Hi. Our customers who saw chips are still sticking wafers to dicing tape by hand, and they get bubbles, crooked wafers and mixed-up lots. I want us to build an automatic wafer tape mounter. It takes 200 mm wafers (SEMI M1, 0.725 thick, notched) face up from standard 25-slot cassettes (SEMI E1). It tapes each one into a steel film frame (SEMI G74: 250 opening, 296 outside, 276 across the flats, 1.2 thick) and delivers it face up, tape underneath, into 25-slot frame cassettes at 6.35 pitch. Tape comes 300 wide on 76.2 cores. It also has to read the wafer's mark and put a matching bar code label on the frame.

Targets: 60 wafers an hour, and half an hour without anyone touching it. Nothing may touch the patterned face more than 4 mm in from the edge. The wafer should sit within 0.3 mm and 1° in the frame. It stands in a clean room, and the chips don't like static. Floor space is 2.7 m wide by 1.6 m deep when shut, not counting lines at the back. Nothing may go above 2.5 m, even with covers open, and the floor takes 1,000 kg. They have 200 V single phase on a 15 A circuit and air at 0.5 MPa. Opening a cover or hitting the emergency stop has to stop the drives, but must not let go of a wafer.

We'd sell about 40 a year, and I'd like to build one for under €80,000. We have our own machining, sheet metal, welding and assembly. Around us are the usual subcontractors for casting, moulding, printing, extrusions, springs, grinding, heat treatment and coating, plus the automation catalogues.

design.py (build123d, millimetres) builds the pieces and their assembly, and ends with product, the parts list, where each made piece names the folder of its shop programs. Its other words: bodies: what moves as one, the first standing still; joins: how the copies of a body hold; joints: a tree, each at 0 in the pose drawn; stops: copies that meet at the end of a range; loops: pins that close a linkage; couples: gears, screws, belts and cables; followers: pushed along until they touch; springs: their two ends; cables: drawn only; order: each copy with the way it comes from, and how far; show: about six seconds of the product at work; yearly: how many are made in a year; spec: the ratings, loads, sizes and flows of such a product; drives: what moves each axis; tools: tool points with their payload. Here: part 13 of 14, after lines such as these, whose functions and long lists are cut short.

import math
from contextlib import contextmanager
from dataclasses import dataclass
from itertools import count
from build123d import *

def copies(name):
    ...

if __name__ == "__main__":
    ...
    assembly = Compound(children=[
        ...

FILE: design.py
        *copies("Filter regulator"),  # Filter regulator
        *copies("Roof"),  # Roof
        *copies("Signal tower"),  # Signal tower
        *copies("Green lens"),  # Green lens
        *copies("Amber lens"),  # Amber lens
        *copies("Red lens"),  # Red lens
        *copies("Stay bracket"),  # Stay bracket
        *copies("Stay lever"),  # Stay lever
        *copies("Ball knob"),  # Ball knob
        *copies("Tape door"),  # Tape door
        *copies("Amber pane"),  # Amber pane
        *copies("Mimic plate"),  # Mimic plate
        *copies("Mimic board"),  # Mimic board
        *copies("Nut M4"),  # Nut M4
        *copies("Left hood top"),  # Left hood top
        *copies("Right hood top"),  # Right hood top
        *copies("Left hood pane"),  # Left hood pane
        *copies("Right hood pane"),  # Right hood pane
        *copies("Deep hood skirt"),  # Deep hood skirt
        *copies("Left hood skirt"),  # Left hood skirt
        *copies("Right hood skirt"),  # Right hood skirt
        *copies("Left side pane"),  # Left side pane
        *copies("Right side pane"),  # Right side pane
        *copies("Left hood top strip"),  # Left hood top strip
        *copies("Right hood top strip"),  # Right hood top strip
        *copies("Strut lug"),  # Strut lug
        *copies("Cabinet shell"),  # Cabinet shell
        *copies("Cabinet desk"),  # Cabinet desk
        *copies("Cabinet left wall"),  # Cabinet left wall
        *copies("Cabinet right wall"),  # Cabinet right wall
        *copies("Printer door"),  # Printer door
        *copies("Stand side panel"),  # Stand side panel
        *copies("Stand door"),  # Stand door
        *copies("Desk plate"),  # Desk plate
        *copies("Reader window"),  # Reader window
        *copies("Window stop"),  # Window stop
        *copies("Reader hanger"),  # Reader hanger
        *copies("Reader mount"),  # Reader mount
        *copies("Index disc"),  # Index disc
        *copies("Stage adapter"),  # Stage adapter
        *copies("Detent lever"),  # Detent lever
        *copies("Reader stage top"),  # Reader stage top
        *copies("Reader stage middle"),  # Reader stage middle
        *copies("Reader stage bottom"),  # Reader stage bottom
        *copies("Reader plate"),  # Reader plate
        *copies("Front reader bracket"),  # Front reader bracket
        *copies("Rear reader bracket"),  # Rear reader bracket
        *copies("Character reader"),  # Character reader
        *copies("Printer slides"),  # Printer slides
        *copies("Printer tray"),  # Printer tray
        *copies("Label printer"),  # Label printer
        *copies("Monitor"),  # Monitor
        *copies("Monitor screen"),  # Monitor screen
        *copies("Keyboard"),  # Keyboard
        *copies("Mouse mat"),  # Mouse mat
        *copies("Mouse"),  # Mouse
        *copies("Mains plug"),  # Mains plug
    ])
